We need a front derailleur for bicycles with three chainrings, the kind that clamps round the seat tube. It's for the small frame builders we supply: touring, road and light off-road bikes with thin-walled steel frames and nothing brazed on to carry one. Plan on 20,000 a year. It should cost us no more than 12 dollars to make and weigh no more than 180 g.

It has to fit what's already on the bike. The seat tube is 28.6 mm. The rings have 26, 36 and 46 teeth and sit 7.5 mm apart, with the middle one either 45 or 47.5 mm from the frame's centreline depending on the crankset. The chain is 12.7 mm pitch and 7.3 mm wide. A 1.2 mm cable comes up from below. The shift lever holds its own position and takes up 22 mm of cable. With no chain on, the pull should stay under 70 N anywhere in the stroke. Nothing may reach more than 110 mm behind the seat tube's centre, because of the tyre.

Assume 60 N of sideways push from the chain in a hard shift, and 150 N on the cable when someone hauls on the lever. It'll be rained on, covered in grit and hardly ever oiled, and it should still swing freely after some years. A mechanic should be able to fit it to a finished bike without breaking the chain. They also need to set each end of the travel separately, to within 1 mm, with ordinary hand tools, and that setting mustn't drift with vibration.

**Design reasoning**

**What the rings ask for**

With the middle ring at 45 mm, the small ring is 37.5 mm from the centreline. With it at 47.5 mm, the large ring is at 55 mm. One unit for both cranksets must cover 17.5 mm sideways, with separate stops so that each bicycle uses its own part of that range.

The chain pushes the cage with 60 N, well below the pivots. The 150 N on the cable matters most at the outer stop, where the stop takes whatever the return spring doesn't.

**Carrying the cage across without tilting it**

A single swinging arm is the cheapest carrier. At a length of 24.5 mm it would turn the cage through about 45° over this travel, and the plates would no longer stand beside the chain. A slide keeps the cage upright, but only 13 mm is free between the cage and the tube at the small ring, so a rod with 17.5 mm of stroke would have to pass beside the tube, with its sliding faces in the grit.

I choose a parallelogram of two links, 24.5 mm between centres, with all pins pointing along the bicycle. It swings from 10° inboard to 35° outboard, so the travel is 24.5 × (sin 10° + sin 35°) = 18.3 mm. The middle of the cage at its bridge moves from 37.25 to 55.55 mm from the tube's axis. The arc also lifts the cage by 4 mm in all.

**Pivots that get no oil**

Bare aluminium bores on steel pins would be cheaper, but grit and corrosion would wear them. Each link gets bought flanged bushes lined with PTFE, of 6 mm bore above and 4 mm below. The pins and rivets are ground stainless steel with 0.03 mm of play. The bush flanges are also the thrust faces.

The upper pins stand out from the body on one side only, so the finished linkage slides on from the rear and two E-clips hold it. A second cheek would support the pins better, but adds mass and machining. The outer pin has the harder case: 150 N of cable 15 mm from the body and about 200 N from the cage at 5.8 mm make 3.4 N·m, or 160 MPa in a 6 mm pin. That is below the yield of even annealed 304.

**Return spring and cable arm**

The spring is coiled round the inner lower rivet, between the inner link and the cage. It has eight turns of 2.2 mm wire on a mean diameter of 9.6 mm. Its rate, E·d⁴/(64·D·n), is about 0.98 N·m per radian. With 35° of preload it gives 0.6 N·m at the inner stop and 1.36 N·m after 45° more. An acetal sleeve steadies the coil on the rivet.

The cable arm is part of the outer link. The cable's lever is about 24 mm at the outer end, so the spring asks for 1.36 / 0.024 = 57 N there, and the full swing takes up at most 24 × 0.785 = 19 mm of cable. The arm is cranked rearward, where the clamp band curves away from it. A washer with a tab over the arm's tip pinches the cable without turning on it.

**Two stops that stay set**

Two M4 screws stand in a ledge of the body and meet round crowns on the inner link, 6.5 and 5.5 mm from its pivot. A quarter turn moves the cage by less than 0.8 mm. A compression spring under each head loads the thread against vibration.

If a rider hauls on the cable at the outer stop, the screw takes (150 × 24 − 1360) / 5.5, about 400 N.

**A cage in two plates**

Both plates are 1.5 mm steel. The outer one carries the bridge and all four pivot lugs, so the distance between the lower pivots is fixed within one piece. The inner one is pressed into bulges that push and lift the chain. One folded blank would save two rivets, but its dies would have to form this relief and fold a bridge over it. Two plates keep each set of dies simple.

At the pivots the inner plate reaches about 17 mm lower than the outer one. It can, because the next smaller ring's radius is 10 × 12.7 / 2π = 20 mm less.

The outer plate's weak section is the 9.3 mm wide bridge. With 60 N at the plate's lower edge, 23 mm below, it sees 60 × 23 / (9.3 × 1.5² / 6) = 396 MPa. The plain sheet yields at 355 MPa, so the plate is case hardened 0.25 mm deep. Below the case the stress is down to 264 MPa. The lugs' eyes stay soft for staking.

The tail closes with one M4 screw and a lock nut. With them out, the plates are meant to spring apart for the chain.

**Clamping a thin tube**

The body forms half the clamp. A strap hinged on a 4 mm spring pin forms the other half and swings open 157°. One M5 bolt at 5 N·m pulls with about 5 kN. It acts 22 mm from the tube's axis and the hinge 20.6 mm, so the hinge carries 5.3 kN. That is 176 MPa of bearing in the fork's cheeks. The band, 3.9 mm thick, carries about 160 MPa.

Pressure die casting would be the cheapest way to make the body, but the common casting alloys yield at about that stress. Steel would add mass. Body, strap and links are therefore 6061 forgings in the T6 condition.

**Processes at 20,000 a year**

- **Forgings:** The dies are spread over 20,000 pieces a year, and only seats, faces and holes are machined. Milling whole outlines from bar would take more machine time and metal for each piece, against the cost aim. Forging asks for 3° of draft, round corners and stock on the fitting faces. Polishing and anodising finish them.
- **Cage plates:** Blanked and formed in dies, hardened, then nickel and chrome plated. The lug holes are reamed in one jig after folding.
- **Pins, rivets and cable bolt:** Cold headed, which wastes little wire. The pins and rivets are then ground.
- **Small parts:** The cable washer is stamped, the springs are coiled from wire and the sleeve is cut from tube.
- **Bought:** Bushes, E-clips, hinge pin, lap rivets, clamp bolt and washer, limit screws, tail screw and nut.

**Assembly**

1. Press both upper pins into the body, down to the flat floors of their holes. This sets the links' end play at 0.1 mm.
2. Fit the strap and press in the hinge pin.
3. Rivet the cage plates together and close the tail.
4. Press the bushes into the links. Stake the outer link into the cage, then the inner link with its spring and sleeve. A tab on the inner plate now holds the preload.
5. Slide the unloaded linkage onto the pins and fit the E-clips.
6. Fit the limit springs and screws, then the cable washer and bolt, then the clamp washer and bolt.

**Check against the brief**

- **Both cranksets:** Met for reach: 37.25 to 55.55 mm against 37.5 to 55 mm. Clean shifting, and clearance over the 46-tooth ring, are to be tested.
- **Cable:** Take-up met, at 19 mm of 22. The pull is 57 N of 70 before friction and the spring's tolerance, which are to be measured.
- **Behind the tube:** Met, at about 98 mm of 110.
- **Mass:** Estimated at 150 to 160 g against 180; to be weighed.
- **Setting the ends:** Met for fineness, under 0.8 mm for a quarter turn. Drift under vibration is to be tested.
- **60 N and 150 N:** The sums above hold; fatigue is to be tested. The long rivet is the one to watch, with a 29 mm span that carries both link and spring; its bending is to be worked out before release. So is the spring's life, at 32 × 1360 / (π × 2.2³) = 1300 MPa in the wire.
- **Clamp on a thin tube:** Grip is met: 2 × (5 + 5.3) × 0.1 = 2.1 kN at a friction of 0.1, against 150 N of cable. Denting isn't settled: 5 × 22 / 16.25 = 6.8 kN in a 12 mm band puts 560 MPa in a 1 mm wall. The 2.5 mm gap may also close to about 1 mm at full torque. The buyer's thinnest wall is to be asked, the torque lowered or the band widened to suit, and denting tested.
- **Fitting without breaking the chain:** To be tested. The hardened plates must flex 7.3 mm apart at the tail. Shared evenly over 57 mm, that takes 3 × 206,000 × 1.5 × 3.65 / (2 × 57²) = 520 MPa, above the sheet's 355. Unless the case proves to carry it, the tail must become a separate spacer, screwed at both ends.
- **Years of grit and rain:** To be tested. Nothing is sealed.
- **Cost:** Not costed; quotes against the 12 dollars are still needed. Forging, heading, simple dies and bought hardware serve it.

Some points stay open. The spring pushes with only about 24 N at the inner end, against the chain's 60 N, so it won't shift down under full pedalling load. The buyer must say whether riders may ease off; if not, spring and cable arm must change. The cage is 12 mm wide inside at the bridge and 11.1 mm over the lap rivets' heads, which lie above the chain. The limit screws stand close to the seat tube and the cable arm, and need a slim driver; if an ordinary one can't reach, the screws and the crowns they meet must move further out. An upper pin can be put in the wrong way round, so the assembler must keep its groove outward.

design.py (build123d, millimetres) builds the pieces and their assembly, and ends with product, the parts list, where each made piece names the folder of its shop programs. Its other words: bodies: what moves as one, the first standing still; joins: how the copies of a body hold; joints: a tree, each at 0 in the pose drawn; after: joints that move first; holds_by: the pair that keeps a setting, or hand, or load; stops: copies that meet at the end of a range; loops: pins that close a linkage; springs: their two ends; order: each copy with the way it comes from, and how far; show: about six seconds of the product at work; stands: false if it is held, hung or bolted down; mounted: what a wall, door or bench holds; set: formed after fitting; comes_out: pulls right out; part_of: the larger machine; yearly: how many are made in a year; spec: the ratings, loads, sizes and flows of such a product. Part 1 of 2:

FILE: design.py
"""Clamp-on front derailleur for three chainrings."""
from math import acos, asin, atan2, cos, degrees, hypot, radians, sin, tan

from build123d import *


# Sizes are as on the bicycle: x forward from the outer link's middle, y inboard from the cage's outer face, z up the seat tube.
# A corner of an outline is (u, v) or (u, v, radius).

# Parallelogram
LINK, LINK_W, REST = 24.5, 10.5, 10  # pin centres, width, lean inboard at the low stop
SWING, RING_SHIFTS = 45, (17, 35)  # stop to stop, 18.3 at the cage; to the middle and the large ring at a chain line of 45
END_PLAY, RUNNING_PLAY, INNER_PLAY = 0.1, 0.03, 0.3  # the outer link holds the cage along the pins, the inner one's foot floats
FOOT = Vector(0, 6, 18.7)  # lower outer pivot
SPAN = Vector(0, 16.5, -14)  # from the outer to the inner pivots
PIVOT, LOWER = FOOT + Vector(0, 0, LINK).rotate(Axis.X, REST), FOOT + SPAN  # upper outer and lower inner pivot
BUSH_T, UPPER_BUSH, LOWER_BUSH = 0.5, (6, 5, 9), (4, 3.5, 7.5)  # wall and flange; bore, length and flange diameter
PIN_D, RIVET_D = UPPER_BUSH[0], LOWER_BUSH[0]
HEAD_BORE, FOOT_BORE, BORE_EDGE = PIN_D + 2 * BUSH_T, RIVET_D + 2 * BUSH_T, 0.3
BEYOND = BUSH_T + END_PLAY / 2  # from a link's face to what holds it
OUTER_FACES = (-LINK_W / 2, LINK_W / 2)  # rear and front
HEAD_FACES, FOOT_FACES = (-3.5, 9.5), (-5, 2)  # of the inner link
OUTER_SEAT, INNER_SEAT = OUTER_FACES[1] + BEYOND, HEAD_FACES[1] + BEYOND  # the body's faces in front of the links
PIN_SEATS = [Vector(OUTER_SEAT, 0, 0), SPAN + Vector(INNER_SEAT, 0, 0)]

# Forgings
DRAFT, STOCK, FORGED_R = 3, 1.1, 1
SLOPE = tan(radians(DRAFT))
BOSS_R, FOOT_R = 5.2, 4.5

# Clamp, about the upper outer pivot
TUBE_D, TUBE = 28.6, (12, 43)  # standard 1 1/8 inch seat tube
BAND_R, BAND_H, BAND_EDGE, CLAMP_ANGLE = 18.2, 12, 1.5, -59
CLAMP = Location((*TUBE, 0), (0, 0, CLAMP_ANGLE))  # x toward the bolt, y toward the strap
BOLT_AT, BOLT_HOLE, GAP, EAR_R, EAR_T, SPOT_D = 22, 5.5, 2.5, 6.2, 6.5, 10
LUG_R, LUG_L, BOLT_L, BOLT_TAP, BOLT_DRILL = 5.5, 11, 18, 10, 11.5
BOLT_LUG = Plane(CLAMP * Pos(BOLT_AT, -GAP) * Rot(-90, 0, 0))  # where the bolt enters the body
HINGE_D, KNUCKLE_R, TONGUE, FORK_H, HINGE_PLAY, OPENING = 4, 6, 8, 16, 0.4, 157  # the tongue floats in the fork, and the bolt lines the strap up
BAND_SIDE = [(-30, FORK_H / 2), (-12, FORK_H / 2, 6), (-4, BAND_H / 2, 6), (50, BAND_H / 2)]  # the body's band rises to its fork
HINGE_AT, HINGE_ROOM = -(TUBE_D / 2 + KNUCKLE_R + 0.3), KNUCKLE_R + 0.5  # the knuckle turns clear of the tube
TONGUE_HOLE = HINGE_D + 0.2

# Body, about the upper outer pivot
CHEEK_FOOT = [(9, -19.5, 3), (20.5, -19.5, 4), (27, 0, 10), (26.5, BOSS_R, 3)]  # y, z
CHEEK_FRONT, CHEEK_EDGE = [(15.8, -8), (16.2, 0), (17.8, 6), (21, 12), (21.8, 17), (20.2, 23), (16.5, 30)], 2.5  # x, y
CHEEK_DRAFT = [(-22, 1.7), (-13, 1), (-7, 0.5), (-3, 0.2), (0, 0), (3, 0.2), (7, 0.5)]  # z, and how far the front falls back there
LEDGE = [(1.6, 8), (14, 8), (18, 22), (12, 27), (1.6, 32)]  # carries the limit screws
SEAT_Y, RECESS_Y, RECESS_Z, RECESS_R = 7.5, 6.8, -6.5, 4.5  # room for the heads of the outer and the inner link
LIMIT_X, LOW_OFF, HIGH_OFF, LIMIT_L = 5.5, 6.5, 5.5, 16  # the screws stand either side of the inner pin
POCKET_X, POCKET_Y, LIMIT_SEAT = 10, 27.3, 1.8  # the limit springs stand in a pocket of the ledge
LIMITS = [(LIMIT_X, SPAN.Y + LOW_OFF), (LIMIT_X, SPAN.Y - HIGH_OFF)]

# Outer link, about its upper pivot
ARM, ARM_ANGLE, ARM_R, PAD_X, PAD_TILT = 22, 41, 8.2, -8.3, 12
LINK_PARTING, FORGED_X = -2.9, LINK_W / 2 + STOCK
LINK_PLAN = [(-4.7, 2.9, BOSS_R), (-7.4, -10.7, 55), (-3.7, -LINK - FOOT_R, 4.4), (5.6, -LINK - FOOT_R, 4.2), (1.5, -13, 20)]  # y, z
ARM_PLAN = [(1.5, -4.8, 14), (10, -2.8, 12), (ARM + ARM_R, -5.8, 2), (ARM + ARM_R, 5, 2.5), (11, 4.3, 30)]  # along and across the arm
CRANK = [(-30, FORGED_X), (3.5, FORGED_X, 2), (7.5, 0.8, 4), (ARM + 9, -2.2), (ARM + 9, -11.4), (10, -FORGED_X, 10), (-30, -FORGED_X)]  # along the arm, x
WAIST, BELLY, FACET_DEEP = 6, (-6.5, -10.5), 1.8  # the face between the two facets, and its crown in y, z
ARM_WAY = Vector(0, 1, 0).rotate(Axis.X, ARM_ANGLE)
ARM_SIDE = Plane((0, 0, 0), x_dir=ARM_WAY, z_dir=ARM_WAY.cross(Vector(1, 0, 0)))
ANCHOR = Plane(ARM_SIDE.location * Pos(ARM, PAD_X) * Rot(0, 0, -PAD_TILT) * Rot(90, 0, 0))  # the cable's pad; x toward the arm's tip
PAD_ROOT = ARM + (PAD_X + LINK_W / 2) / tan(radians(PAD_TILT))
GROOVE_AT, GROOVE_D, GROOVE_DEEP, GROOVE_TURN = 4, 1.5, 0.5, 25  # for a 1.2 cable, and in line with it at half swing
MOUTH_AT, MOUTH_R, MOUTH_FLARE, GROOVE_END = 3.3, 8, 22, 9  # the cable leaves over a radius to either side
GROOVE = Rot(0, 0, GROOVE_TURN) * Pos(GROOVE_AT, 0, GROOVE_D / 2 - GROOVE_DEEP)  # on the pad; y toward the cable's way out

# Inner link, about its upper pivot
WING_OVER, WING_T, SHANK_R, SHANK_TOP, SHANK_FACES, INNER_PARTING = 2.5, 4.5, 3.8, -7, (-3, 1.3), -0.5
INNER_SIDE = [(10, HEAD_FACES[0] - STOCK), (10, HEAD_FACES[1] + STOCK), (-6, HEAD_FACES[1] + STOCK, 2), (-9, SHANK_FACES[1], 2),
              (-16.5, SHANK_FACES[1], 2), (-18.5, FOOT_FACES[1] + STOCK, 2), (-32, FOOT_FACES[1] + STOCK), (-32, FOOT_FACES[0] - STOCK),
              (-19, FOOT_FACES[0] - STOCK, 2), (-16, SHANK_FACES[0], 2), (-9, SHANK_FACES[0], 2), (-6.5, HEAD_FACES[0] - STOCK, 2)]  # z, x
HOOK_AT, HOOK_HOLE = 12, 2.5  # for the spring, from the foot
CROWN_RISE, CROWN_X, CROWN_BLEND = 0.45, 2.5, 4.5  # each stop is a round crown, which meets the middle of its screw's tip at any setting
LOW_WAY, HIGH_WAY = degrees(asin(CROWN_RISE / LOW_OFF)) - REST, 180 - degrees(asin(CROWN_RISE / HIGH_OFF)) - REST + SWING  # to the crowns' centres
LIMIT_HEAD = SPAN.Z + CROWN_RISE + BOSS_R + LIMIT_L

# Pins, rivets and springs
PIN_END, PIN_TIGHT = 1.5, 0.02
PIN_SEAT, PIN_LEAD = 8, 1  # a pin is pressed home on the flat floor of its hole, which sets the end play
CLIP_GROOVE, CLIP_T, CLIP_D = 4, 0.7, 9  # DIN 6799 E-clip
JOURNALS = [front - rear + 2 * BEYOND for rear, front in (OUTER_FACES, HEAD_FACES)]  # from the body to the clip
TENON_D, STAKE_D, RIVET_HEAD_D, RIVET_HEAD_H = 3, 4.4, 7, 1.3
WIRE, COIL_R, COILS, COIL_PITCH, PRELOAD = 2.2, 4.8, 8, 2.22, 35
HOOK_L, HOOK_R, PLATE_LEG, PLATE_LEG_AT = 4, 2.8, 7.5, 184
SLEEVE_D, SLEEVE_BORE, SLEEVE_L = 7, 4.2, 20.2
LIMIT_SPRING_D, LIMIT_WIRE, LIMIT_SPRING_L = 5.6, 0.6, LIMIT_HEAD - LIMIT_SEAT

# Cage. The outer plate carries the bridge and all four lugs. The press that forms the inner plate's relief
# can't fold a bridge over it, so that plate is a piece of its own, riveted to the bridge's flange
SHEET, BEND_R = 1.5, 1.2  # the cut edges are drawn square, and are rounded by the die and the tumbling
BEND_OUT = SHEET + BEND_R
CAGE_W, BRIDGE_Z, CAGE_LUG_R, LUG_HOLE = 16, 13.5, 4, RIVET_D + 0.03  # the hole has room for the plating
LUG_ROOM = 0.05  # each top lug may lean in so far in the quench
TOP_LUGS, TOP_LUG_ROOT = (-OUTER_SEAT - LUG_ROOM, OUTER_SEAT + LUG_ROOM), (4.2, 10)  # inside faces; y
NOTCH_R = SHEET / 2  # in the corners beside the lugs' roots
INNER_LUGS = (TOP_LUGS[0], FOOT_FACES[1] + BUSH_T + SLEEVE_L + INNER_PLAY)
SHORT_SPAN, LONG_SPAN = (front - rear for rear, front in (TOP_LUGS, INNER_LUGS))
SHORT_SEAT = Plane(FOOT + Vector(TOP_LUGS[0] - SHEET, 0, 0), z_dir=(1, 0, 0))  # under a rivet's head
LONG_SEAT = Plane(LOWER + Vector(INNER_LUGS[1] + SHEET, 0, 0), z_dir=(-1, 0, 0))  # its flush end is on the cable's side
NECK_X, NECK_Z, BRIDGE_W = 5.8, BRIDGE_Z - BEND_OUT, SHORT_SPAN - 2 * BEND_R
FLANGE_Y, FLANGE_ROOT = 15, 16  # where the inner plate lies on the flange, and the width of the flange's bend
LAP_RIVETS, LAP_HOLE, LAP_HEAD_D, LAP_HEAD_H = [(1, LOWER.Z), (16, LOWER.Z)], 3.1, 5.5, 0.9  # x, z
NOSE, LIP, LIP_ANGLE = [(23, 4.2), (14.7, -10)], 3, 25  # the inturned lip and its root
TAIL = [(-76.3, -40.9), (-85.4, -38.1)]  # root of the tail's fold
TAIL_W, TAIL_WAY = (Vector(TAIL[1]) - Vector(TAIL[0])).length, degrees(atan2(TAIL[1][1] - TAIL[0][1], TAIL[1][0] - TAIL[0][0]))
OUTER_TOP = [TAIL[1], (-79.4, -31.5), (-65.6, -20.5), (-53.4, -13), (-37.6, -3.6), (-20.8, 3.9), (-8.7, 8.1)]
OUTER_BOW = [(9.4, 8), (16.5, 6.3), NOSE[0]]
OUTER_BOTTOM = [NOSE[1], (-4.3, -10.1), (-20.7, -11.9), (-36.8, -17.1), (-47, -21.7)]
OUTER_HEEL = [(-49.5, -22), (-61.7, -29.9), TAIL[0]]
STEP_AT, STEP_WAY, STEP, STEP_ANGLE = (-53, -19), -22, 1.8, 38  # the outward step for the chain's slant
TAB_BOTTOM, TAB_TOP = [(-8, 3.2), (-4.9, 2.6), (-2, 1.5)], [(5.5, 6), (-1.2, 10.9), (-6, 12.7)]  # the tail's tab, from its root
EYE, EYE_R, EYE_HOLE, EYE_SINK = (-61.5, -36.9), 5.6, 6, 8.4
TAIL_HOLE, TAIL_SINK, TAIL_SCREW_L = 4.5, 5.6, 10
# The tab's high corner stops the inner link 3 degrees past the low stop: that holds the spring's preload, and the coil off the seat tube
INNER_TAB = [(-4.3, -4.3, 4), (-4.3, BRIDGE_Z, 1.5), (3, BRIDGE_Z, 5), (20.8, 10, 3), (20.8, -4.3, 4)]
INNER_TOP = [(-54, -27.2), (-45.5, -21.6), (-37, -16.4), (-28.5, -12), (-19.5, -8.2), (-13, -5.9), (-7, -4.7)]
INNER_RIM = [(27.5, -4.3), (34.5, -6.7), (37.2, -12), (35, -17.3), (31.7, -22), (27, -26), (19, -27.8), (10, -27.5), (1, -27.1),
             (-8, -28.6), (-19.5, -32.1), (-41.5, -37.3), (-51, -39.7)]
RELIEF_LOW, RELIEF_HIGH = -48, 0
RELIEF = [  # x, then (z, height toward the chain) of the inner plate's lower rim, lower bulge, hollow (two), upper bulge and upper rim
    (-55.5, (-43, 0), (-39, 0), (-36, 0), (-34.5, 0), (-32, 0), (-25, 0)),
    (-51, (-42, -0.2), (-37.5, 1.3), (-35, 0.9), (-33.5, 0.9), (-31, 1.3), (-26.5, 0.2)),
    (-45, (-40.5, -0.4), (-36, 1.8), (-33, 1), (-31, 1), (-27.5, 1.8), (-23, 0.2)),
    (-37, (-39, -0.5), (-34, 2), (-30, 0.9), (-26.5, 0.9), (-22.5, 2.2), (-17.5, 0.2)),
    (-29, (-37.5, -0.5), (-32, 2.1), (-27.5, 0.8), (-23, 0.8), (-18.5, 2.4), (-13, 0.2)),
    (-21, (-35, -0.5), (-29.5, 2.1), (-25, 0.7), (-19.5, 0.7), (-14.5, 2.5), (-9, 0.2)),
    (-13, (-32, -0.5), (-26.5, 2.1), (-22.5, 0.6), (-16.5, 0.6), (-11.5, 2.5), (-6, 0.2)),
    (-5, (-30, -0.5), (-24.5, 2.1), (-20.5, 0.6), (-16.5, 0.6), (-12, 2.5), (-6.5, 0.2)),
    (3, (-29, -0.5), (-23.5, 2.1), (-19.5, 0.6), (-17, 0.6), (-12.5, 2.1), (-7, 0.2)),
    (9, (-30, 1), (-24, 2.1), (-20, 0.6), (-16, 0.6), (-10.5, 2.8), (-5, 0.2)),  # the pip that lifts the chain onto the large ring
    (16, (-30, 1.4), (-24.5, 2.1), (-20, 0.9), (-13.5, 0), (-8.5, 1.2), (-4.5, 0.2)),  # the dimple ahead of it
    (24, (-29, 0.2), (-23.5, 1.9), (-20, 1.3), (-14.5, 1.3), (-9.5, 2.1), (-4.5, 0.2)),
    (28, (-28, -0.4), (-22.5, 1.3), (-19, 1.4), (-14.5, 1.6), (-10, 2), (-4.5, 0.2)),
    (31, (-27, -0.8), (-21.5, 0.6), (-18.5, 1.2), (-14.5, 1.6), (-10, 1.7), (-4.5, 0.2)),
    (35, (-26.5, -1), (-21, -0.3), (-18, 0.1), (-14.5, 0.5), (-10, 0.7), (-4.5, 0.1)),
    (38, (-26, -1.2), (-20.5, -1), (-17.5, -0.8), (-14.5, -0.5), (-10, -0.3), (-4.5, 0)),
]

# Cable anchor
ANCHOR_HEAD_D, ANCHOR_TOP_D, ANCHOR_HEAD_H, ANCHOR_KEY = 10, 6.6, 6, 4
ANCHOR_L, ANCHOR_SOCKET = 9, 3.5
WASHER_D, WASHER_HOLE = 10.4, 5.3
TAB_W, TAB_L, TAB_AT = 5, 2.5, ARM_R - BEND_R  # lies over the arm's tip
TAB_ROOT = [(TAB_AT, TAB_W / 2), (TAB_AT, -TAB_W / 2)]


def polar(radius, angle, centre=(0, 0)):
    return centre[0] + radius * cos(radians(angle)), centre[1] + radius * sin(radians(angle))


def round_corners(sketch, corners):
    """Rounds the open sketch at those corners that have a radius."""
    for u, v, *radius in corners:
        if radius:
            fillet(sketch.vertices().sort_by_distance((u, v))[0], radius[0])


def smooth(sketch, radius):
    """Rounds every corner of the open sketch."""
    ends = [(edge @ t, edge % t) for edge in sketch.edges() for t in (0, 1)]
    ways = lambda vertex: [way for point, way in ends if (point - Vector(vertex)).length < 1e-4]
    fillet([v for v in sketch.vertices() if abs(ways(v)[0].dot(ways(v)[1])) < 0.999], radius)


def rim(faces):
    """The edges round a patch of faces."""
    return [edge for edge in faces.edges() if sum(edge in face.edges() for face in faces) == 1]


def outline(corners):
    with BuildSketch() as sketch:
        with BuildLine():
            Polyline(*[corner[:2] for corner in corners], close=True)
        make_face()
        round_corners(sketch, corners)
    return sketch.sketch


def turned(corners):
    """A round piece about z from its half section."""
    with BuildPart() as piece:
        with BuildSketch(Plane.XZ):
            add(outline(corners))
        revolve(axis=Axis.Z)
    return piece.part


def blind_hole(diameter, depth, drill, drill_depth, point):
    """A reamed or tapped hole down from z = 0, with what its drill leaves below."""
    tip = drill_depth + drill / 2 * tan(radians(90 - point / 2))
    return turned([(0, 0), (0, -tip), (drill / 2, -drill_depth), (drill / 2, -depth), (diameter / 2, -depth), (diameter / 2, 0)])


def bush_bore(diameter, faces, z):
    """A link's bore along x at height z, chamfered at both faces for the bushes' flanges."""
    r, (rear, front) = diameter / 2, faces
    section = [(0, rear), (r + BORE_EDGE, rear), (r, rear + BORE_EDGE), (r, front - BORE_EDGE), (r + BORE_EDGE, front), (0, front)]
    return Plane.YZ.shift_origin((0, 0, z)) * turned(section)


def drafted(plan, height):
    """A forging's plan, drawn up and down from the parting at z = 0."""
    with BuildPart() as blank:
        with BuildSketch():
            add(plan)
        extrude(amount=height)
        draft(blank.faces().filter_by(Plane.XY, reverse=True), Plane.XY, DRAFT)
        mirror(about=Plane.XY)
    return blank.part


def half_band(side, start, end):
    """Plan of one half of the clamp as forged: the band thickens along tangents to its knuckle and to the root of its bolt boss."""
    root = Vector(BOLT_AT + 1, end)
    neck = side * (180 - degrees(acos((BAND_R - KNUCKLE_R) / -HINGE_AT)))
    gusset = side * degrees(atan2(root.Y, root.X) + acos(BAND_R / root.length))
    with BuildSketch() as plan:
        with BuildLine():
            band = CenterArc((0, 0), BAND_R, gusset, neck - gusset)
            knuckle = CenterArc((HINGE_AT, 0), KNUCKLE_R, neck, side * 360 - neck)
            Line(band @ 1, knuckle @ 0)
            Polyline(knuckle @ 1, (-10, side * 8), (10, side * start), (root.X, side * start), (root.X, side * end), band @ 0)
        make_face()
        Circle(TUBE_D / 2 - STOCK, mode=Mode.SUBTRACT)
    return plan.sketch


def bolt_boss(radius, start, end):
    """A forged boss round the clamp bolt, in the clamp's frame."""
    with BuildPart() as boss:
        with BuildSketch(Plane.YZ):
            add(outline([(start, 0), (end, 0), (end - 10 * SLOPE, 10), (start + 10 * SLOPE, 10)]))
        extrude(amount=2 * BOLT_AT)
        with Locations((BOLT_AT, 0)):
            Cylinder(radius, 40, rotation=(90, 0, 0), mode=Mode.INTERSECT)
        fillet(boss.edges().filter_by(GeomType.ELLIPSE), FORGED_R)
        mirror(about=Plane.XY)
    return boss.part


def forge_body():
    with BuildSketch() as plan:
        add(CLAMP * half_band(-1, GAP + 0.5, LUG_L - 2))
        add(outline(LEDGE))
        smooth(plan, 2)
    with BuildPart() as cheek:  # carries both upper pins
        with BuildSketch(Plane.YZ) as side:
            with BuildLine():
                boss = CenterArc((0, 0), BOSS_R, 90, 135)
                TangentArc(boss @ 1, CHEEK_FOOT[0][:2], tangent=boss % 1)
                Polyline(*[corner[:2] for corner in CHEEK_FOOT], boss @ 0)
            make_face()
            round_corners(side, CHEEK_FOOT)
        extrude(amount=30)
        for z, fall in CHEEK_DRAFT:
            with BuildSketch(Plane((-fall, 0, z))):
                with BuildLine():
                    front = Spline(*CHEEK_FRONT)
                    Polyline(front @ 1, (-5, (front @ 1).Y), (-5, (front @ 0).Y), front @ 0)
                make_face()
        loft(mode=Mode.INTERSECT)
        fillet(rim(cheek.faces().filter_by(GeomType.BSPLINE)), CHEEK_EDGE)
        with BuildSketch(Plane.XZ):
            rear = OUTER_SEAT - STOCK - 15 * SLOPE
            add(outline([(-1, -30), (rear + 30 * SLOPE, -30), (rear, 0), (rear + 30 * SLOPE, 30), (-1, 30)]))
        extrude(amount=40, both=True, mode=Mode.SUBTRACT)
    with BuildPart() as forging:
        add(drafted(plan.sketch, FORK_H / 2 + 1))
        with BuildSketch(Plane(CLAMP * Rot(90, 0, 0))):
            add(outline(BAND_SIDE + [(x, -z, *radius) for x, z, *radius in BAND_SIDE[::-1]]))
        extrude(amount=60, both=True, mode=Mode.INTERSECT)
        fillet(rim(forging.faces().filter_by(lambda face: abs(face.normal_at().Z) > 0.5)), BAND_EDGE)
        add(CLAMP * bolt_boss(LUG_R, -GAP - LUG_L, -GAP))
        add(cheek.part)
    return forging.part


def make_body():
    with BuildPart() as body:
        add(forge_body())
        with Locations(CLAMP):
            Cylinder(TUBE_D / 2, 60, mode=Mode.SUBTRACT)
            with Locations((HINGE_AT, 0)):  # fork
                Box(20, 2 * HINGE_ROOM, TONGUE + HINGE_PLAY, mode=Mode.SUBTRACT)
                Hole(HINGE_D / 2)
        with BuildSketch(Plane.YZ.offset(OUTER_SEAT)):  # seat of the outer link
            add(outline([(-10, 10), (-10, -30), (SEAT_Y, -30), (SEAT_Y, 10)]))
        with BuildSketch(Plane.YZ.offset(INNER_SEAT)):  # seat of the inner link
            add(outline([(RECESS_Y, RECESS_Z, RECESS_R), (RECESS_Y, -30), (35, -30), (35, RECESS_Z)]))
        extrude(amount=10, dir=(-1, 0, 0), mode=Mode.SUBTRACT)
        for seat in PIN_SEATS:
            add(Plane(seat, z_dir=(-1, 0, 0)) * blind_hole(PIN_D, PIN_SEAT - 0.6, PIN_D - 0.2, PIN_SEAT, 180), mode=Mode.SUBTRACT)
        with BuildSketch(Plane.XY.offset(LIMIT_SEAT)):  # seat of the limit springs
            add(outline([(-5, RECESS_Y), (POCKET_X, RECESS_Y, RECESS_R), (POCKET_X, POCKET_Y, RECESS_R), (-5, POCKET_Y)]))
        extrude(amount=10, dir=(0, 0, 1), mode=Mode.SUBTRACT)
        with Locations(*LIMITS):  # M4
            Cylinder(2, BAND_H + 2, mode=Mode.SUBTRACT)
        add(BOLT_LUG * blind_hole(5, BOLT_TAP, 4.2, BOLT_DRILL, 118), mode=Mode.SUBTRACT)  # M5
    return body.part


def forge_strap():
    with BuildSketch() as plan:
        add(half_band(1, 0.5, EAR_T))
        smooth(plan, 2)
    with BuildPart() as forging:
        add(drafted(plan.sketch, BAND_H / 2))
        fillet(forging.faces().filter_by(Plane.XY).edges(), BAND_EDGE)
        add(bolt_boss(EAR_R, -STOCK - EAR_R * SLOPE, EAR_T + 0.5 + EAR_R * SLOPE))
    return forging.part

def make_strap():
    with BuildPart() as strap:
        add(forge_strap())
        Hole(TUBE_D / 2)
        with Locations(*[(HINGE_AT, 0, side * (TONGUE + BAND_H) / 2) for side in (1, -1)]):  # tongue
            Box(20, 2 * HINGE_ROOM, BAND_H, mode=Mode.SUBTRACT)
        with Locations((HINGE_AT, 0)):
            Hole(TONGUE_HOLE / 2)
        with Locations((BOLT_AT, -5)):  # inner face of the ear
            Box(20, 10, 20, mode=Mode.SUBTRACT)
        with Locations(Plane((BOLT_AT, EAR_T + 1, 0), z_dir=(0, 1, 0))):
            CounterBoreHole(BOLT_HOLE / 2, SPOT_D / 2, 1, 10)
    return strap.part


def forge_link(plan, parting, side_plane, side):
    """A link forged along its pins: its drafted plan, cut to its side view."""
    with BuildPart() as forging:
        add(Plane.YZ.offset(parting) * drafted(plan, 12))
        with BuildSketch(side_plane):
            add(outline(side))
        extrude(amount=40, both=True, mode=Mode.INTERSECT)
        fillet(rim(forging.faces().filter_by(lambda face: abs(face.normal_at().X) > 0.2)), FORGED_R)
    return forging.part


def forge_outer_link():
    plan = outline(LINK_PLAN + [(*polar(across, ARM_ANGLE + 90, polar(along, ARM_ANGLE)), radius) for along, across, radius in ARM_PLAN])
    with BuildPart() as forging:
        add(forge_link(plan, LINK_PARTING, ARM_SIDE, CRANK))
        with BuildSketch(Plane(Pos(0, BELLY[0] - LINK_PARTING * SLOPE, BELLY[1]) * Rot(2, 0, DRAFT))):  # facets
            add(outline([(WAIST / 2, 0), (LINK_W - WAIST / 2, 2 * FACET_DEEP), (LINK_W, -1), (WAIST / 2, -1)]))
            mirror(about=Plane.YZ)
        extrude(amount=LINK, both=True, mode=Mode.SUBTRACT)
    return forging.part


def groove_section():
    r, flare = GROOVE_D / 2, (GROOVE_END - MOUTH_AT) * tan(radians(MOUTH_FLARE))
    return [(0, -GROOVE_END), (r, -GROOVE_END), (r, MOUTH_AT, MOUTH_R), (r + flare, GROOVE_END), (0, GROOVE_END)]


def make_outer_link():
    with BuildPart() as link:
        add(forge_outer_link())
        split(bisect_by=Plane.YZ.offset(LINK_W / 2), keep=Keep.BOTTOM)
        with BuildSketch(ARM_SIDE):  # rear face and pad
            add(outline([(-30, -LINK_W / 2), (PAD_ROOT, -LINK_W / 2), polar(12, -PAD_TILT, (ARM, PAD_X)), (ARM, -15), (-30, -15)]))
        extrude(amount=40, both=True, mode=Mode.SUBTRACT)
        add([bush_bore(HEAD_BORE, OUTER_FACES, 0), bush_bore(FOOT_BORE, OUTER_FACES, -LINK)], mode=Mode.SUBTRACT)
        with Locations(ANCHOR):  # M5
            Hole(2.5, LINK_W)
        add(ANCHOR * GROOVE * Rot(-90, 0, 0) * turned(groove_section()), mode=Mode.SUBTRACT)
        with Locations(ANCHOR * Pos(TAB_AT + 2, 0)):  # room for the bend of the washer's tab
            Box(4, 3 * ARM_R, 2 * BEND_R, mode=Mode.SUBTRACT)
    return link.part


def forge_inner_link():
    top, under = BOSS_R + STOCK, BOSS_R - WING_T
    low_wing = lambda height: polar(LOW_OFF + WING_OVER, LOW_WAY, polar(height, LOW_WAY + 90))
    high_wing = lambda height: polar(HIGH_OFF + WING_OVER, HIGH_WAY, polar(height, HIGH_WAY - 90))
    ridge = polar(top / sin(radians(HIGH_WAY - LOW_WAY) / 2), (LOW_WAY + HIGH_WAY) / 2)
    with BuildSketch() as plan:
        add(outline([(*low_wing(top), 1.8), (*ridge, top), (*high_wing(top), 1.8), (*high_wing(under), 1.8),
                     (-SHANK_R, SHANK_TOP, 4), (-SHANK_R, -LINK), (SHANK_R, -LINK), (SHANK_R, SHANK_TOP, 4), (*low_wing(under), 3)]))
        with Locations((0, -LINK)):
            Circle(FOOT_R)
        smooth(plan, 4)
    return forge_link(plan.sketch, INNER_PARTING, Plane.ZX, INNER_SIDE)


def over_crowns():
    """What the mill takes from above the inner link's boss and its two crowns."""
    with BuildSketch() as waste:
        add(outline([(0, 0), polar(16, LOW_WAY), polar(20, (LOW_WAY + HIGH_WAY) / 2), polar(16, HIGH_WAY)]))
        with Locations((0, 0), polar(LOW_OFF, LOW_WAY), polar(HIGH_OFF, HIGH_WAY)):
            Circle(BOSS_R, mode=Mode.SUBTRACT)
        fillet(waste.vertices().sort_by_distance((0, 0))[:2], CROWN_BLEND)
    return waste.sketch


def make_inner_link():
    with BuildPart() as link:
        add(forge_inner_link())
        for z, (rear, front) in ((0, HEAD_FACES), (-LINK, FOOT_FACES)):
            with Locations((rear - 2, 0, z), (front + 2, 0, z)):
                Box(4, 30, 20, mode=Mode.SUBTRACT)
        with BuildSketch(Plane.YZ.offset(CROWN_X)):
            add(over_crowns())
        extrude(amount=10, dir=(1, 0, 0), mode=Mode.SUBTRACT)
        add([bush_bore(HEAD_BORE, HEAD_FACES, 0), bush_bore(FOOT_BORE, FOOT_FACES, -LINK)], mode=Mode.SUBTRACT)
        with Locations(Plane.YZ.shift_origin((0, 0, HOOK_AT - LINK))):
            Hole(HOOK_HOLE / 2)
    return link.part


def edge_plane(panel, a, b):
    """The plane of a sheet's panel, moved to its point a and turned toward b."""
    return Plane(panel.from_local_coords(a), x_dir=panel.from_local_coords(b) - panel.from_local_coords(a), z_dir=panel.z_dir)


def notch_radii(root, sides):
    """What rounds the notches before (-1) and after (1) a root of that length."""
    with BuildSketch() as radii:
        for side in sides:
            with Locations((root / 2 + side * (root / 2 + NOTCH_R), NOTCH_R)):
                Rectangle(NOTCH_R, NOTCH_R, align=(Align.MAX if side > 0 else Align.MIN, Align.MAX))
                Circle(NOTCH_R, mode=Mode.SUBTRACT)
    return radii.sketch


def bent_up(shape):
    """A small shape of sheet at the start of an upward bend along x."""
    with BuildPart() as sheet:
        with BuildSketch(Plane.YZ), Locations((0, BEND_OUT)):
            Circle(BEND_OUT)
            Circle(BEND_R, mode=Mode.SUBTRACT)
        extrude(amount=20, both=True)
        extrude(shape, BEND_OUT, dir=(0, 0, 1), mode=Mode.INTERSECT)
    return sheet.part


def folded(panels, flanges):
    """The bends and panels of flanges. Each has a name, the panel and edge that it leaves to the left, an angle (up is positive) and an outline;
    a lug may have the radii beside its root as well."""
    with BuildPart() as sheet:
        for name, panel, a, b, angle, shape, *radii in flanges:
            edge, centre = edge_plane(panels[panel], a, b), BEND_OUT if angle > 0 else -BEND_R
            with BuildSketch(Plane(edge.location * Rot(90, 0, 0))):
                Rectangle((Vector(b) - Vector(a)).length, SHEET, align=Align.MIN)
            revolve(axis=Axis(edge.from_local_coords((0, 0, centre)), edge.x_dir * angle), revolution_arc=abs(angle))
            if radii:
                add(edge * bent_up(*radii))
            panels[name] = Plane(edge.location * Pos(0, 0, centre) * Rot(angle, 0, 0) * Pos(0, 0, -centre))
            with BuildSketch(panels[name]):
                add(shape)
            extrude(amount=SHEET)
    return sheet.part


def cage_lug(root, at, reach):
    """A lug on a root of that length, round about its hole."""
    start, stop = (degrees(atan2(-reach, u - at) + side * acos(CAGE_LUG_R / hypot(u - at, reach))) for u, side in ((root, 1), (0, -1)))
    with BuildSketch() as lug:
        with BuildLine():
            end = CenterArc((at, reach), CAGE_LUG_R, start, 360 + stop - start)
            Polyline(end @ 1, (0, 0), (root, 0), end @ 0)
        make_face()
    return lug.sketch


def lug_holes(span):
    """The reamed holes for a rivet: its shank in one lug, its tenon and staked end in the other."""
    return turned([(0, 0), (LUG_HOLE / 2, 0), (LUG_HOLE / 2, SHEET), (TENON_D / 2, SHEET), *staked_end(span + 2 * SHEET)])


def staked_end(z):
    return [(TENON_D / 2, z - (STAKE_D - TENON_D) / 2), (STAKE_D / 2, z), (0, z)]


def outer_side():
    with BuildSketch() as side:
        with BuildLine():
            top, bow = Spline(*OUTER_TOP), Spline(*OUTER_BOW)
            TangentArc(top @ 1, (-NECK_X, NECK_Z), tangent=top % 1)
            TangentArc(bow @ 0, (NECK_X, NECK_Z), tangent=-(bow % 0))
            Spline(*OUTER_BOTTOM)
            Spline(*OUTER_HEEL)
            for ends in (NOSE, TAIL, (OUTER_BOTTOM[-1], OUTER_HEEL[0]), ((-NECK_X, NECK_Z), (NECK_X, NECK_Z))):
                Line(*ends)
        make_face()
    return side.sketch


def tail_tab():
    eye = (Vector(EYE) - Vector(TAIL[0])).rotate(Axis.Z, -TAIL_WAY)
    with BuildSketch() as tab:
        with BuildLine():
            end = CenterArc((eye.X, -eye.Y), EYE_R, 115, 165)
            Spline(end @ 1, *TAB_BOTTOM, (0, 0), tangents=(end % 1, (0.5, -1)))
            Line((0, 0), (TAIL_W, 0))
            Spline((TAIL_W, 0), *TAB_TOP, end @ 0, tangents=((-0.2, 1), end % 0))
        make_face()
    return tab.sketch


def outer_flanges():
    lip, neck = (Vector(NOSE[0]) - Vector(NOSE[1])).length, 2 * NECK_X
    bridge, tail = FLANGE_Y - 2 * BEND_OUT, CAGE_W + STEP - 2 * BEND_OUT
    left, right, wide = (neck - BRIDGE_W) / 2, (neck + BRIDGE_W) / 2, (neck - BRIDGE_W) / 2 + FLANGE_ROOT
    near, far, hole = (y - BEND_OUT for y in (*TOP_LUG_ROOT, FOOT.Y))
    deck = outline([(left, 0), (right, 0), (right, bridge - 0.6, NOTCH_R), (wide, bridge - 0.6), (wide, bridge), (left, bridge)])
    deck += Pos(left, 0) * notch_radii(BRIDGE_W, (-1, 1))
    top_lug = lambda at: cage_lug(far - near, at, FOOT.Z - BRIDGE_Z - BEND_R)
    length, high, low = LONG_SPAN - 2 * BEND_R, NECK_Z - LOWER.Z - CAGE_LUG_R, NECK_Z - LOWER.Z + CAGE_LUG_R
    flange = outline([(0, 0), (FLANGE_ROOT, 0), (FLANGE_ROOT, high, 1.5), (length, high), (length, low), (0, low)])
    inner_lug = cage_lug(low - high, CAGE_LUG_R, LOWER.Y - FLANGE_Y - BEND_R)
    return [("lip", "front", *NOSE, -LIP_ANGLE, outline([(0, 0), (lip, 0), (lip - 3.5, LIP, 3), (1, LIP, 2.5)])),
            ("bridge", "front", (-NECK_X, NECK_Z), (NECK_X, NECK_Z), -90, deck),
            ("rear top lug", "bridge", (left, near), (left, far), 90, top_lug(hole - near), notch_radii(far - near, (-1, 1))),
            ("front top lug", "bridge", (right, far), (right, near), 90, top_lug(far - hole), notch_radii(far - near, (-1, 1))),
            ("flange", "bridge", (left, bridge), (wide, bridge), -90, flange),
            ("rear inner lug", "flange", (0, high), (0, low), 90, inner_lug, notch_radii(low - high, (-1,))),
            ("front inner lug", "flange", (length, low), (length, high), 90, inner_lug),
            ("tail", "rear", *TAIL, -90, outline([(0, 0), (TAIL_W, 0), (TAIL_W, tail), (0, tail)])),
            ("tail tab", "tail", (0, tail), (TAIL_W, tail), -90, tail_tab())]


def make_outer_plate():
    run = STEP / tan(radians(STEP_ANGLE)) / 2
    middle = FilletPolyline((-40, 0, STEP), (-run, 0, STEP), (run, 0, 0), (80, 0, 0), radius=BEND_R + SHEET / 2)  # of the sheet, through the step
    strips = [Pos(STEP_AT) * Rot(0, 0, STEP_WAY + 90) * Pos(0, -90) * Face.extrude(edge, (0, 180, 0)) for edge in middle.edges()]
    trim = extrude(outer_side(), 5, both=True)
    with BuildPart() as plate:
        for strip in strips:
            thicken(Plane.XZ.offset(-SHEET / 2) * (strip & trim).face(), SHEET / 2, both=True)
        add(folded({"front": Plane.XZ.offset(-SHEET), "rear": Plane.XZ.offset(STEP - SHEET)}, outer_flanges()))
        add([SHORT_SEAT * lug_holes(SHORT_SPAN), LONG_SEAT * lug_holes(LONG_SPAN)], mode=Mode.SUBTRACT)
        with Locations(*[Plane((x, FLANGE_Y, z), z_dir=(0, 1, 0)) for x, z in LAP_RIVETS]):
            Hole(LAP_HOLE / 2, SHEET)
        with Locations(Plane((EYE[0], CAGE_W - SHEET, EYE[1]), z_dir=(0, -1, 0))):
            CounterSinkHole(EYE_HOLE / 2, EYE_SINK / 2, SHEET, 90)
    return plate.part


def inner_form(behind, depth):
    """The inner plate before trimming: its pressed face, moved back by behind and given a depth."""
    sections, y = [], CAGE_W + behind
    for x, *row in RELIEF:
        row = [(RELIEF_LOW, row[0][1]), *row, (RELIEF_HIGH, CAGE_W - FLANGE_Y)]
        steps = [b[0] - a[0] for a, b in zip(row, row[1:])]
        upright = [(0, 0, min(pair)) for pair in zip(steps[:1] + steps, steps + steps[-1:])]
        curve = Edge.make_spline([(x, y - height, z) for z, height in row], upright, parameters=range(len(row)), scale=False)
        sections.append(Face.extrude(curve, (0, depth, 0)))
    (rear, *_, (top, _)), front = RELIEF[0], RELIEF[-1][0]
    with BuildPart() as form:
        loft(sections)
        with BuildSketch(Plane.XZ.offset(-y)):  # flat at the tail
            add(outline([(-75, RELIEF_LOW), (rear, RELIEF_LOW), (rear, top), (-75, top)]))
        with BuildSketch(Plane.XZ.offset(-FLANGE_Y - behind)):  # flat where it lies on the flange
            add(outline([(rear, RELIEF_HIGH), (front, RELIEF_HIGH), (front, 20), (rear, 20)]))
        extrude(amount=depth, dir=(0, 1, 0))
    return form.part


def inner_side():
    tab = [corner[:2] for corner in INNER_TAB]
    with BuildSketch() as side:
        with BuildLine():
            eye = CenterArc(EYE, EYE_R, 115, 170)
            Spline(eye @ 0, *INNER_TOP, tab[0])
            Polyline(*tab)
            Spline(tab[-1], *INNER_RIM, eye @ 1)
        make_face()
        round_corners(side, INNER_TAB)
    return side.sketch


def make_inner_plate():
    with BuildPart() as plate:
        add(inner_form(0, SHEET))
        with BuildSketch(Plane.XZ):
            add(inner_side())
        extrude(amount=-30, mode=Mode.INTERSECT)
        with Locations(*[Plane((x, FLANGE_Y + SHEET, z), z_dir=(0, 1, 0)) for x, z in LAP_RIVETS]):
            CounterSinkHole(LAP_HOLE / 2, STAKE_D / 2, SHEET, 90)
        with Locations(Plane((EYE[0], CAGE_W, EYE[1]), z_dir=(0, -1, 0))):
            CounterSinkHole(TAIL_HOLE / 2, TAIL_SINK / 2, SHEET, 90)
    return plate.part


def pivot_pin(length):
    """Its seat is above z = 0, its journal of that length and the clip's groove below."""
    seat, journal, collar = (PIN_D + PIN_TIGHT) / 2, (PIN_D - RUNNING_PLAY) / 2, -length - CLIP_T - 0.05
    return turned([(0, PIN_SEAT), (seat - 0.35, PIN_SEAT), (seat, PIN_SEAT - PIN_LEAD), (seat, 0.2), (journal, 0), (journal, -length), (CLIP_GROOVE / 2, -length),
                   (CLIP_GROOVE / 2, collar), (journal, collar), (journal, collar - PIN_END, 1), (0, collar - PIN_END)])


def make_upper_pin():
    return pivot_pin(JOURNALS[0])


def make_inner_pin():
    return pivot_pin(JOURNALS[1])


def rivet_section(span, diameter=RIVET_D - RUNNING_PLAY):
    """Head and shank of a rivet, up to its shoulder; z = 0 under the head."""
    shank, shoulder = diameter / 2, span + SHEET
    return [(0, -RIVET_HEAD_H), (RIVET_HEAD_D / 2, -RIVET_HEAD_H, 0.9), (RIVET_HEAD_D / 2, 0), (shank, 0), (shank, shoulder), (TENON_D / 2, shoulder)]


def make_short_rivet():
    return turned(rivet_section(SHORT_SPAN) + staked_end(SHORT_SPAN + 2 * SHEET))


def make_long_rivet():
    return turned(rivet_section(LONG_SPAN) + staked_end(LONG_SPAN + 2 * SHEET))


def make_lap_rivet():  # flat head rivet 3 x 4, as set
    return turned([(0, -LAP_HEAD_H), (LAP_HEAD_D / 2, -LAP_HEAD_H, 0.4), (LAP_HEAD_D / 2, 0), (TENON_D / 2, 0), *staked_end(2 * SHEET)])


def flanged_bush(bore, length, flange):  # steel strip lined with PTFE; its flange lies on z = 0
    inside, outside, end = bore / 2, bore / 2 + BUSH_T, BUSH_T - length
    return turned([(inside, end), (outside - 0.15, end), (outside, end + 0.4), (outside, 0, 0.2), (flange / 2, 0), (flange / 2, BUSH_T), (inside, BUSH_T, 0.5)])


def spring_path():
    """The return spring's wire about the lower inner pivot: hook in the link, leg, coil, leg, and foot on the inner plate."""
    x, start = FOOT_FACES[1] + BUSH_T + WIRE / 2 + 0.1, 90 + REST + degrees(acos(COIL_R / HOOK_AT))
    hook, turns = Vector(x, *polar(HOOK_AT, 90 + REST)), COILS + (PLATE_LEG_AT - start) / 360
    coil = Plane((x, 0, 0), x_dir=(0, *polar(1, start)), z_dir=(1, 0, 0)) * Edge.make_helix(COIL_PITCH, COIL_PITCH * turns, COIL_R)
    foot, back = coil @ 1 + Vector(0, *polar(PLATE_LEG, PLATE_LEG_AT + 90)), Vector(-HOOK_L - HOOK_R, 0, 0)
    link_leg, plate_leg = FilletPolyline(hook + back, hook, coil @ 0, radius=HOOK_R), FilletPolyline(coil @ 1, foot, foot + back, radius=HOOK_R)
    return Wire([*link_leg.edges(), coil, *plate_leg.edges()])


def make_return_spring():
    path = spring_path()
    with BuildPart() as spring:
        with BuildSketch(Plane(path @ 0, z_dir=path % 0)):
            Circle(WIRE / 2)
        sweep(path=path, is_frenet=True)
    return spring.part


def sleeve(outside, bore, length):
    return turned([(bore / 2, 0), (outside / 2, 0), (outside / 2, length), (bore / 2, length)])


def make_spring_sleeve():
    return sleeve(SLEEVE_D, SLEEVE_BORE, SLEEVE_L)


def make_limit_spring():
    return sleeve(LIMIT_SPRING_D, LIMIT_SPRING_D - 2 * LIMIT_WIRE, LIMIT_SPRING_L)


def shank(diameter, length):
    return [(0, -length), (0.39 * diameter, -length), (diameter / 2, 0.12 * diameter - length)]

def socket_screw(section, across_flats, depth):
    with BuildPart() as screw:
        add(turned(section))
        with BuildSketch(Plane.XY.offset(section[-1][1])):
            RegularPolygon(across_flats / 2, 6, major_radius=False)
        extrude(amount=-depth, mode=Mode.SUBTRACT)
    return screw.part


def cross_screw(section, across):
    top = section[-1][1]
    with BuildPart() as recess:
        Box(1.1, 10, 10)
        Box(10, 1.1, 10)
        add(turned([(0, top), (across / 2, top), (0.9, top - across / 2), (0, top - across / 2)]), mode=Mode.INTERSECT)
    return turned(section) - recess.part


ANCHOR_HEAD = [(ANCHOR_HEAD_D / 2, 0, 0.4), (ANCHOR_HEAD_D / 2, 0.55 * ANCHOR_HEAD_H, 7), (ANCHOR_TOP_D / 2, ANCHOR_HEAD_H, 0.6), (0, ANCHOR_HEAD_H)]


def make_cable_bolt():  # M5
    return socket_screw([*shank(5, ANCHOR_L), (2.5, 0), *ANCHOR_HEAD], ANCHOR_KEY, ANCHOR_SOCKET)


def washer_side():
    with BuildSketch() as side:
        Circle(WASHER_D / 2)
        with Locations((TAB_AT, 0)):
            Rectangle(TAB_AT, TAB_W, align=(Align.MAX, Align.CENTER))
        Circle(WASHER_HOLE / 2, mode=Mode.SUBTRACT)
    return side.sketch


def washer_flanges():
    return [("tab", "washer", *TAB_ROOT, -90, outline([(0, 0), (TAB_W, 0), (TAB_W, TAB_L, 1), (0, TAB_L, 1)]))]


def make_cable_washer():
    with BuildPart() as washer:
        extrude(washer_side(), SHEET, dir=(0, 0, 1))
        add(folded({"washer": Plane.XY}, washer_flanges()))
    return washer.part


def make_clamp_bolt():  # ISO 4762 M5 x 18
    return socket_screw([*shank(5, BOLT_L), (2.5, 0), (4.25, 0), (4.25, 5, 0.6), (0, 5)], 4, 2.75)


def make_limit_screw():  # ISO 7045 M4 x 16
    return cross_screw([*shank(4, LIMIT_L), (2, 0), (4, 0), (4, 3.1, 1.7), (0, 3.1)], 4.4)


def make_tail_screw():  # DIN 965 M4 x 10
    return cross_screw([*shank(4, TAIL_SCREW_L), (2, -2.2), (3.75, -0.45), (3.75, 0, 0.2), (0, 0)], 4.6)


def make_tail_nut():  # ISO 10511 M4, with nylon insert
    with BuildPart() as nut:
        with BuildSketch():
            RegularPolygon(3.5, 6, major_radius=False)
        extrude(amount=3.2)
        add(turned([(2, 0), (3.5, 0), (4.1, 0.45), (4.1, 2.75), (3.5, 3.2), (2, 3.2)]), mode=Mode.INTERSECT)
        add(turned([(2, 3.2), (3.3, 3.2), (3.3, 4.5), (2.8, 5), (2, 5)]))
    return nut.part


def make_e_clip():  # DIN 6799 4
    with BuildPart() as clip:
        with BuildSketch():
            Circle(CLIP_D / 2)
            Circle(CLIP_GROOVE / 2, mode=Mode.SUBTRACT)
            add(outline([(0, -1.7), (1.2, -1.7), (5, -2.4), (5, 2.4), (1.2, 1.7), (0, 1.7)]), mode=Mode.SUBTRACT)
        extrude(amount=CLIP_T)
    return clip.part


def make_hinge_pin():  # ISO 8752 4 x 16, its slot in the line of the band's pull
    with BuildPart() as pin:
        Cylinder(HINGE_D / 2, FORK_H, align=(Align.CENTER, Align.CENTER, Align.MAX))
        chamfer(pin.edges().filter_by(GeomType.CIRCLE), 0.75, 0.4)
        Hole(HINGE_D / 2 - 0.8)
        Box(0.48, HINGE_D, FORK_H, align=(Align.CENTER, Align.MAX, Align.MAX), mode=Mode.SUBTRACT)
    return pin.part


CAGE = Pos(0, 0, 33.15) * Rot(0, 8.5, 0) * Rot(-53.3, 0, 0)
BODY = CAGE * Pos(PIVOT)
STRAP, OUTER, INNER = BODY * CLAMP, BODY * Rot(REST, 0, 0), BODY * Pos(SPAN) * Rot(REST, 0, 0)
EAR, PAD = STRAP * Pos(BOLT_AT, EAR_T) * Rot(-90, 0, 0), OUTER * ANCHOR.location
TAIL_EYE, FORWARD = CAGE * Pos(EYE[0], CAGE_W, EYE[1]) * Rot(90, 0, 0), Rot(0, 90, 0)
HEADS, FEET = [(OUTER, OUTER_FACES), (INNER, HEAD_FACES)], [(OUTER * Pos(0, 0, -LINK), OUTER_FACES), (INNER * Pos(0, 0, -LINK), FOOT_FACES)]
mouths = lambda bores: [link * Pos(x, 0, 0) * Rot(0, turn, 0) for link, faces in bores for x, turn in zip(faces, (-90, 90))]

if __name__ == "__main__":
    clip, screw, spring, rivet = make_e_clip(), make_limit_screw(), make_limit_spring(), make_lap_rivet()
    upper_bush, lower_bush = flanged_bush(*UPPER_BUSH), flanged_bush(*LOWER_BUSH)
    assembly = Compound(children=[
        BODY * make_body(),  # Body-1
        STRAP * make_strap(),  # Strap-1
        STRAP * Pos(HINGE_AT, 0, FORK_H / 2) * make_hinge_pin(),  # Hinge pin-1
        EAR * sleeve(9, 5.3, 1),  # Clamp washer-1
        EAR * Pos(0, 0, 1) * make_clamp_bolt(),  # Clamp bolt-1
        BODY * Pos(PIN_SEATS[0]) * FORWARD * make_upper_pin(),  # Upper pin-1
        BODY * Pos(PIN_SEATS[1]) * FORWARD * make_inner_pin(),  # Inner pin-1
        *[BODY * Pos(seat) * FORWARD * Pos(0, 0, -at - CLIP_T) * Rot(0, 0, turn) * clip for seat, at, turn in zip(PIN_SEATS, JOURNALS, (90, -90))],  # E-clip
        *[BODY * Pos(*at, LIMIT_HEAD) * screw for at in LIMITS],  # Limit screw
        *[BODY * Pos(*at, LIMIT_SEAT) * spring for at in LIMITS],  # Limit spring
        OUTER * make_outer_link(),  # Outer link-1
        PAD * make_cable_washer(),  # Cable washer-1
        PAD * Pos(0, 0, SHEET) * make_cable_bolt(),  # Cable bolt-1
        INNER * make_inner_link(),  # Inner link-1
        *[mouth * upper_bush for mouth in mouths(HEADS)],  # Upper bush
        *[mouth * lower_bush for mouth in mouths(FEET)],  # Lower bush
        CAGE * make_outer_plate(),  # Outer plate-1
        CAGE * make_inner_plate(),  # Inner plate-1
        *[CAGE * Pos(x, FLANGE_Y - SHEET, z) * Rot(-90, 0, 0) * rivet for x, z in LAP_RIVETS],  # Lap rivet
        CAGE * SHORT_SEAT.location * make_short_rivet(),  # Short rivet-1
        CAGE * LONG_SEAT.location * make_long_rivet(),  # Long rivet-1
        CAGE * Pos(LOWER) * Pos(INNER_LUGS[1] - SLEEVE_L - INNER_PLAY / 2, 0, 0) * FORWARD * make_spring_sleeve(),  # Spring sleeve-1
        CAGE * Pos(LOWER) * make_return_spring(),  # Return spring-1
        TAIL_EYE * Pos(0, 0, SHEET) * Rot(0, 0, -25) * make_tail_screw(),  # Tail screw-1
        TAIL_EYE * Pos(0, 0, -SHEET) * Rot(180, 0, 0) * make_tail_nut(),  # Tail nut-1
    ])

made = lambda folder, material, finish, **more: {"folder": folder, "material": material, "finish": finish, **more}
thread = lambda male, d, pitch, start, end: [{"male": male, "d": d, "pitch": pitch, "from": start, "to": end}]
put = lambda copy, start, travel: {"put": [copy], "from": start, "travel": travel}
spot = lambda place, point: (place * Pos(point)).position
way = lambda place, direction=(0, 0, 1): spot(place, direction) - place.position
FRONT, INBOARD, UP = (way(CAGE, direction) for direction in ((1, 0, 0), (0, 1, 0), (0, 0, 1)))
ALLOY, POLISHED, STAINLESS = "aluminium 6061-T6", "polished aluminium", "stainless steel"
SHEET_STEEL = "structural steel S355"
STOPS = [(1, "low limit", LIMITS[0], [-540, 180], SWING / 2), (2, "high limit", LIMITS[1], [-720, 180], 0)]  # copy, joint, place, range, and the shift that frees its tip
OUTER_BUSHES, INNER_BUSHES = ([f"{size} bush-{k}" for k in pair for size in ("Upper", "Lower")] for pair in ((1, 2), (3, 4)))  # rear ones first
bushed = lambda link, bushes: [{"put": [link]}, {"put": bushes[:2], "from": -FRONT, "travel": 7}, {"put": bushes[2:], "from": FRONT, "travel": 7}]
bush = lambda bore, length, flange, grams: {"bought": f"flanged composite bush {bore} x {bore + 2 * BUSH_T:g} x {length}, flange {flange}", "grams": grams,
                                            "material": "mild steel strip with sintered bronze and PTFE lining", "finish": "tin-plated steel"}

product = {
    "name": "Front derailleur",
    "yearly": 20000,
    "pieces": {
        "Body": made("body", ALLOY, POLISHED),
        "Strap": made("strap", ALLOY, POLISHED),
        "Outer link": made("outer_link", ALLOY, POLISHED, threads=thread(False, 5, 0.8, ANCHOR.origin, ANCHOR.from_local_coords((0, 0, -7)))),
        "Inner link": made("inner_link", ALLOY, POLISHED),
        "Outer plate": made("outer_plate", SHEET_STEEL, "chrome"),
        "Inner plate": made("inner_plate", SHEET_STEEL, "chrome"),
        "Upper pin": made("upper_pin", "stainless steel 304", STAINLESS),
        "Inner pin": made("inner_pin", "stainless steel 304", STAINLESS),
        "Short rivet": made("short_rivet", "stainless steel 304", STAINLESS, set=True),
        "Long rivet": made("long_rivet", "stainless steel 304", STAINLESS, set=True),
        "Cable bolt": made("cable_bolt", "bolt steel 23MnB4", "chrome", threads=thread(True, 5, 0.8, [0, 0, -0.8], [0, 0, -ANCHOR_L])),
        "Cable washer": made("cable_washer", SHEET_STEEL, "nickel"),
        "Return spring": made("return_spring", "spring steel", "zinc steel"),
        "Spring sleeve": made("spring_sleeve", "acetal (POM)", "black plastic"),
        "Limit spring": made("limit_spring", "stainless spring steel 301", STAINLESS),
        "Upper bush": bush(*UPPER_BUSH, 0.45),
        "Lower bush": bush(*LOWER_BUSH, 0.25),
        "Lap rivet": {"bought": "flat head solid rivet 3 x 4", "material": "stainless steel 304", "finish": STAINLESS, "set": True},
        "Clamp bolt": {"bought": "ISO4762 M5x18", "finish": "zinc steel"},
        "Clamp washer": {"bought": "small washer ISO 7092 M5", "material": "stainless steel 304", "finish": STAINLESS},
        "Hinge pin": {"bought": "slotted spring pin ISO 8752 4 x 16, heavy duty, 11.24 kN", "material": "stainless steel 420", "finish": STAINLESS},
        "E-clip": {"bought": "DIN6799 4", "finish": STAINLESS},
        "Limit screw": {"bought": "ISO7045 M4x16", "finish": STAINLESS},
        "Tail screw": {"bought": "countersunk screw with cross recess DIN 965 M4x10", "material": "stainless steel 304", "finish": STAINLESS,
                       "threads": thread(True, 4, 0.7, [0, 0, -2.2], [0, 0, -TAIL_SCREW_L])},
        "Tail nut": {"bought": "ISO10511 M4", "finish": STAINLESS},
    },
    "bodies": {
        "frame": ["Body-1"],
        "strap": ["Strap-1"],
        "clamp bolt": ["Clamp bolt-1", "Clamp washer-1"],
        "low limit": ["Limit screw-1"],
        "high limit": ["Limit screw-2"],
        "outer link": ["Outer link-1", "Cable washer-1", *OUTER_BUSHES],
        "cable bolt": ["Cable bolt-1"],
        "inner link": ["Inner link-1", *INNER_BUSHES],
        "cage": ["Outer plate-1", "Inner plate-1", "Lap rivet-1", "Lap rivet-2", "Short rivet-1", "Long rivet-1",
                 "Spring sleeve-1", "Return spring-1", "Tail screw-1", "Tail nut-1"],
    },
    "joins": [["Upper pin-1", "Body-1", "press"], ["Inner pin-1", "Body-1", "press"], ["Hinge pin-1", "Body-1", "press"],
              *[[copy, "Outer link-1", "press"] for copy in OUTER_BUSHES], *[[copy, "Inner link-1", "press"] for copy in INNER_BUSHES],
              ["Lap rivet-1", "Inner plate-1", "stake"], ["Lap rivet-2", "Inner plate-1", "stake"],
              ["Short rivet-1", "Outer plate-1", "stake"], ["Long rivet-1", "Outer plate-1", "stake"]],
    "joints": [
        {"name": "shift", "type": "hinge", "on": "frame", "moves": "outer link", "at": BODY.position, "axis": -FRONT, "range": [0, SWING]},
        {"name": "follow", "type": "hinge", "on": "frame", "moves": "inner link", "at": INNER.position, "axis": -FRONT},
        {"name": "foot", "type": "hinge", "on": "outer link", "moves": "cage", "at": spot(CAGE, FOOT), "axis": -FRONT},
        {"name": "clamp bolt", "type": "screw", "on": "frame", "moves": "clamp bolt", "at": EAR.position, "axis": way(EAR), "pitch": 0.8, "range": [0, 3600], "comes_out": True},
        {"name": "cable bolt", "type": "screw", "on": "outer link", "moves": "cable bolt", "at": PAD.position, "axis": way(PAD), "pitch": 0.8, "range": [0, 3600], "comes_out": True},
        {"name": "strap", "type": "hinge", "on": "frame", "moves": "strap", "at": spot(STRAP, (HINGE_AT, 0, 0)), "axis": UP, "range": [0, OPENING],
         "after": {"clamp bolt": 3600}, "holds_by": "hand"},
        *[{"name": name, "type": "screw", "on": "frame", "moves": name, "at": spot(BODY, at), "axis": UP, "pitch": 0.7, "range": turn, "after": {"shift": free},
           "holds_by": [f"Limit spring-{k}", f"Limit screw-{k}"]} for k, name, at, turn, free in STOPS],
    ],
    "loops": [{"between": ["inner link", "cage"], "at": spot(CAGE, LOWER), "axis": -FRONT}],
    "stops": [{"joint": "shift", "at": 0, "between": ["Inner link-1", "Limit screw-1"]}, {"joint": "shift", "at": SWING, "between": ["Inner link-1", "Limit screw-2"]}],
    "springs": [{"copy": "Return spring-1", "from": ["inner link", spot(CAGE, LOWER + spring_path() @ 0)], "to": ["cage", spot(CAGE, LOWER + spring_path() @ 1)]},
                *[{"copy": f"Limit spring-{k}", "from": ["frame", spot(BODY, (*at, LIMIT_SEAT))], "to": [name, spot(BODY, (*at, LIMIT_HEAD))]} for k, name, at, *_ in STOPS]],
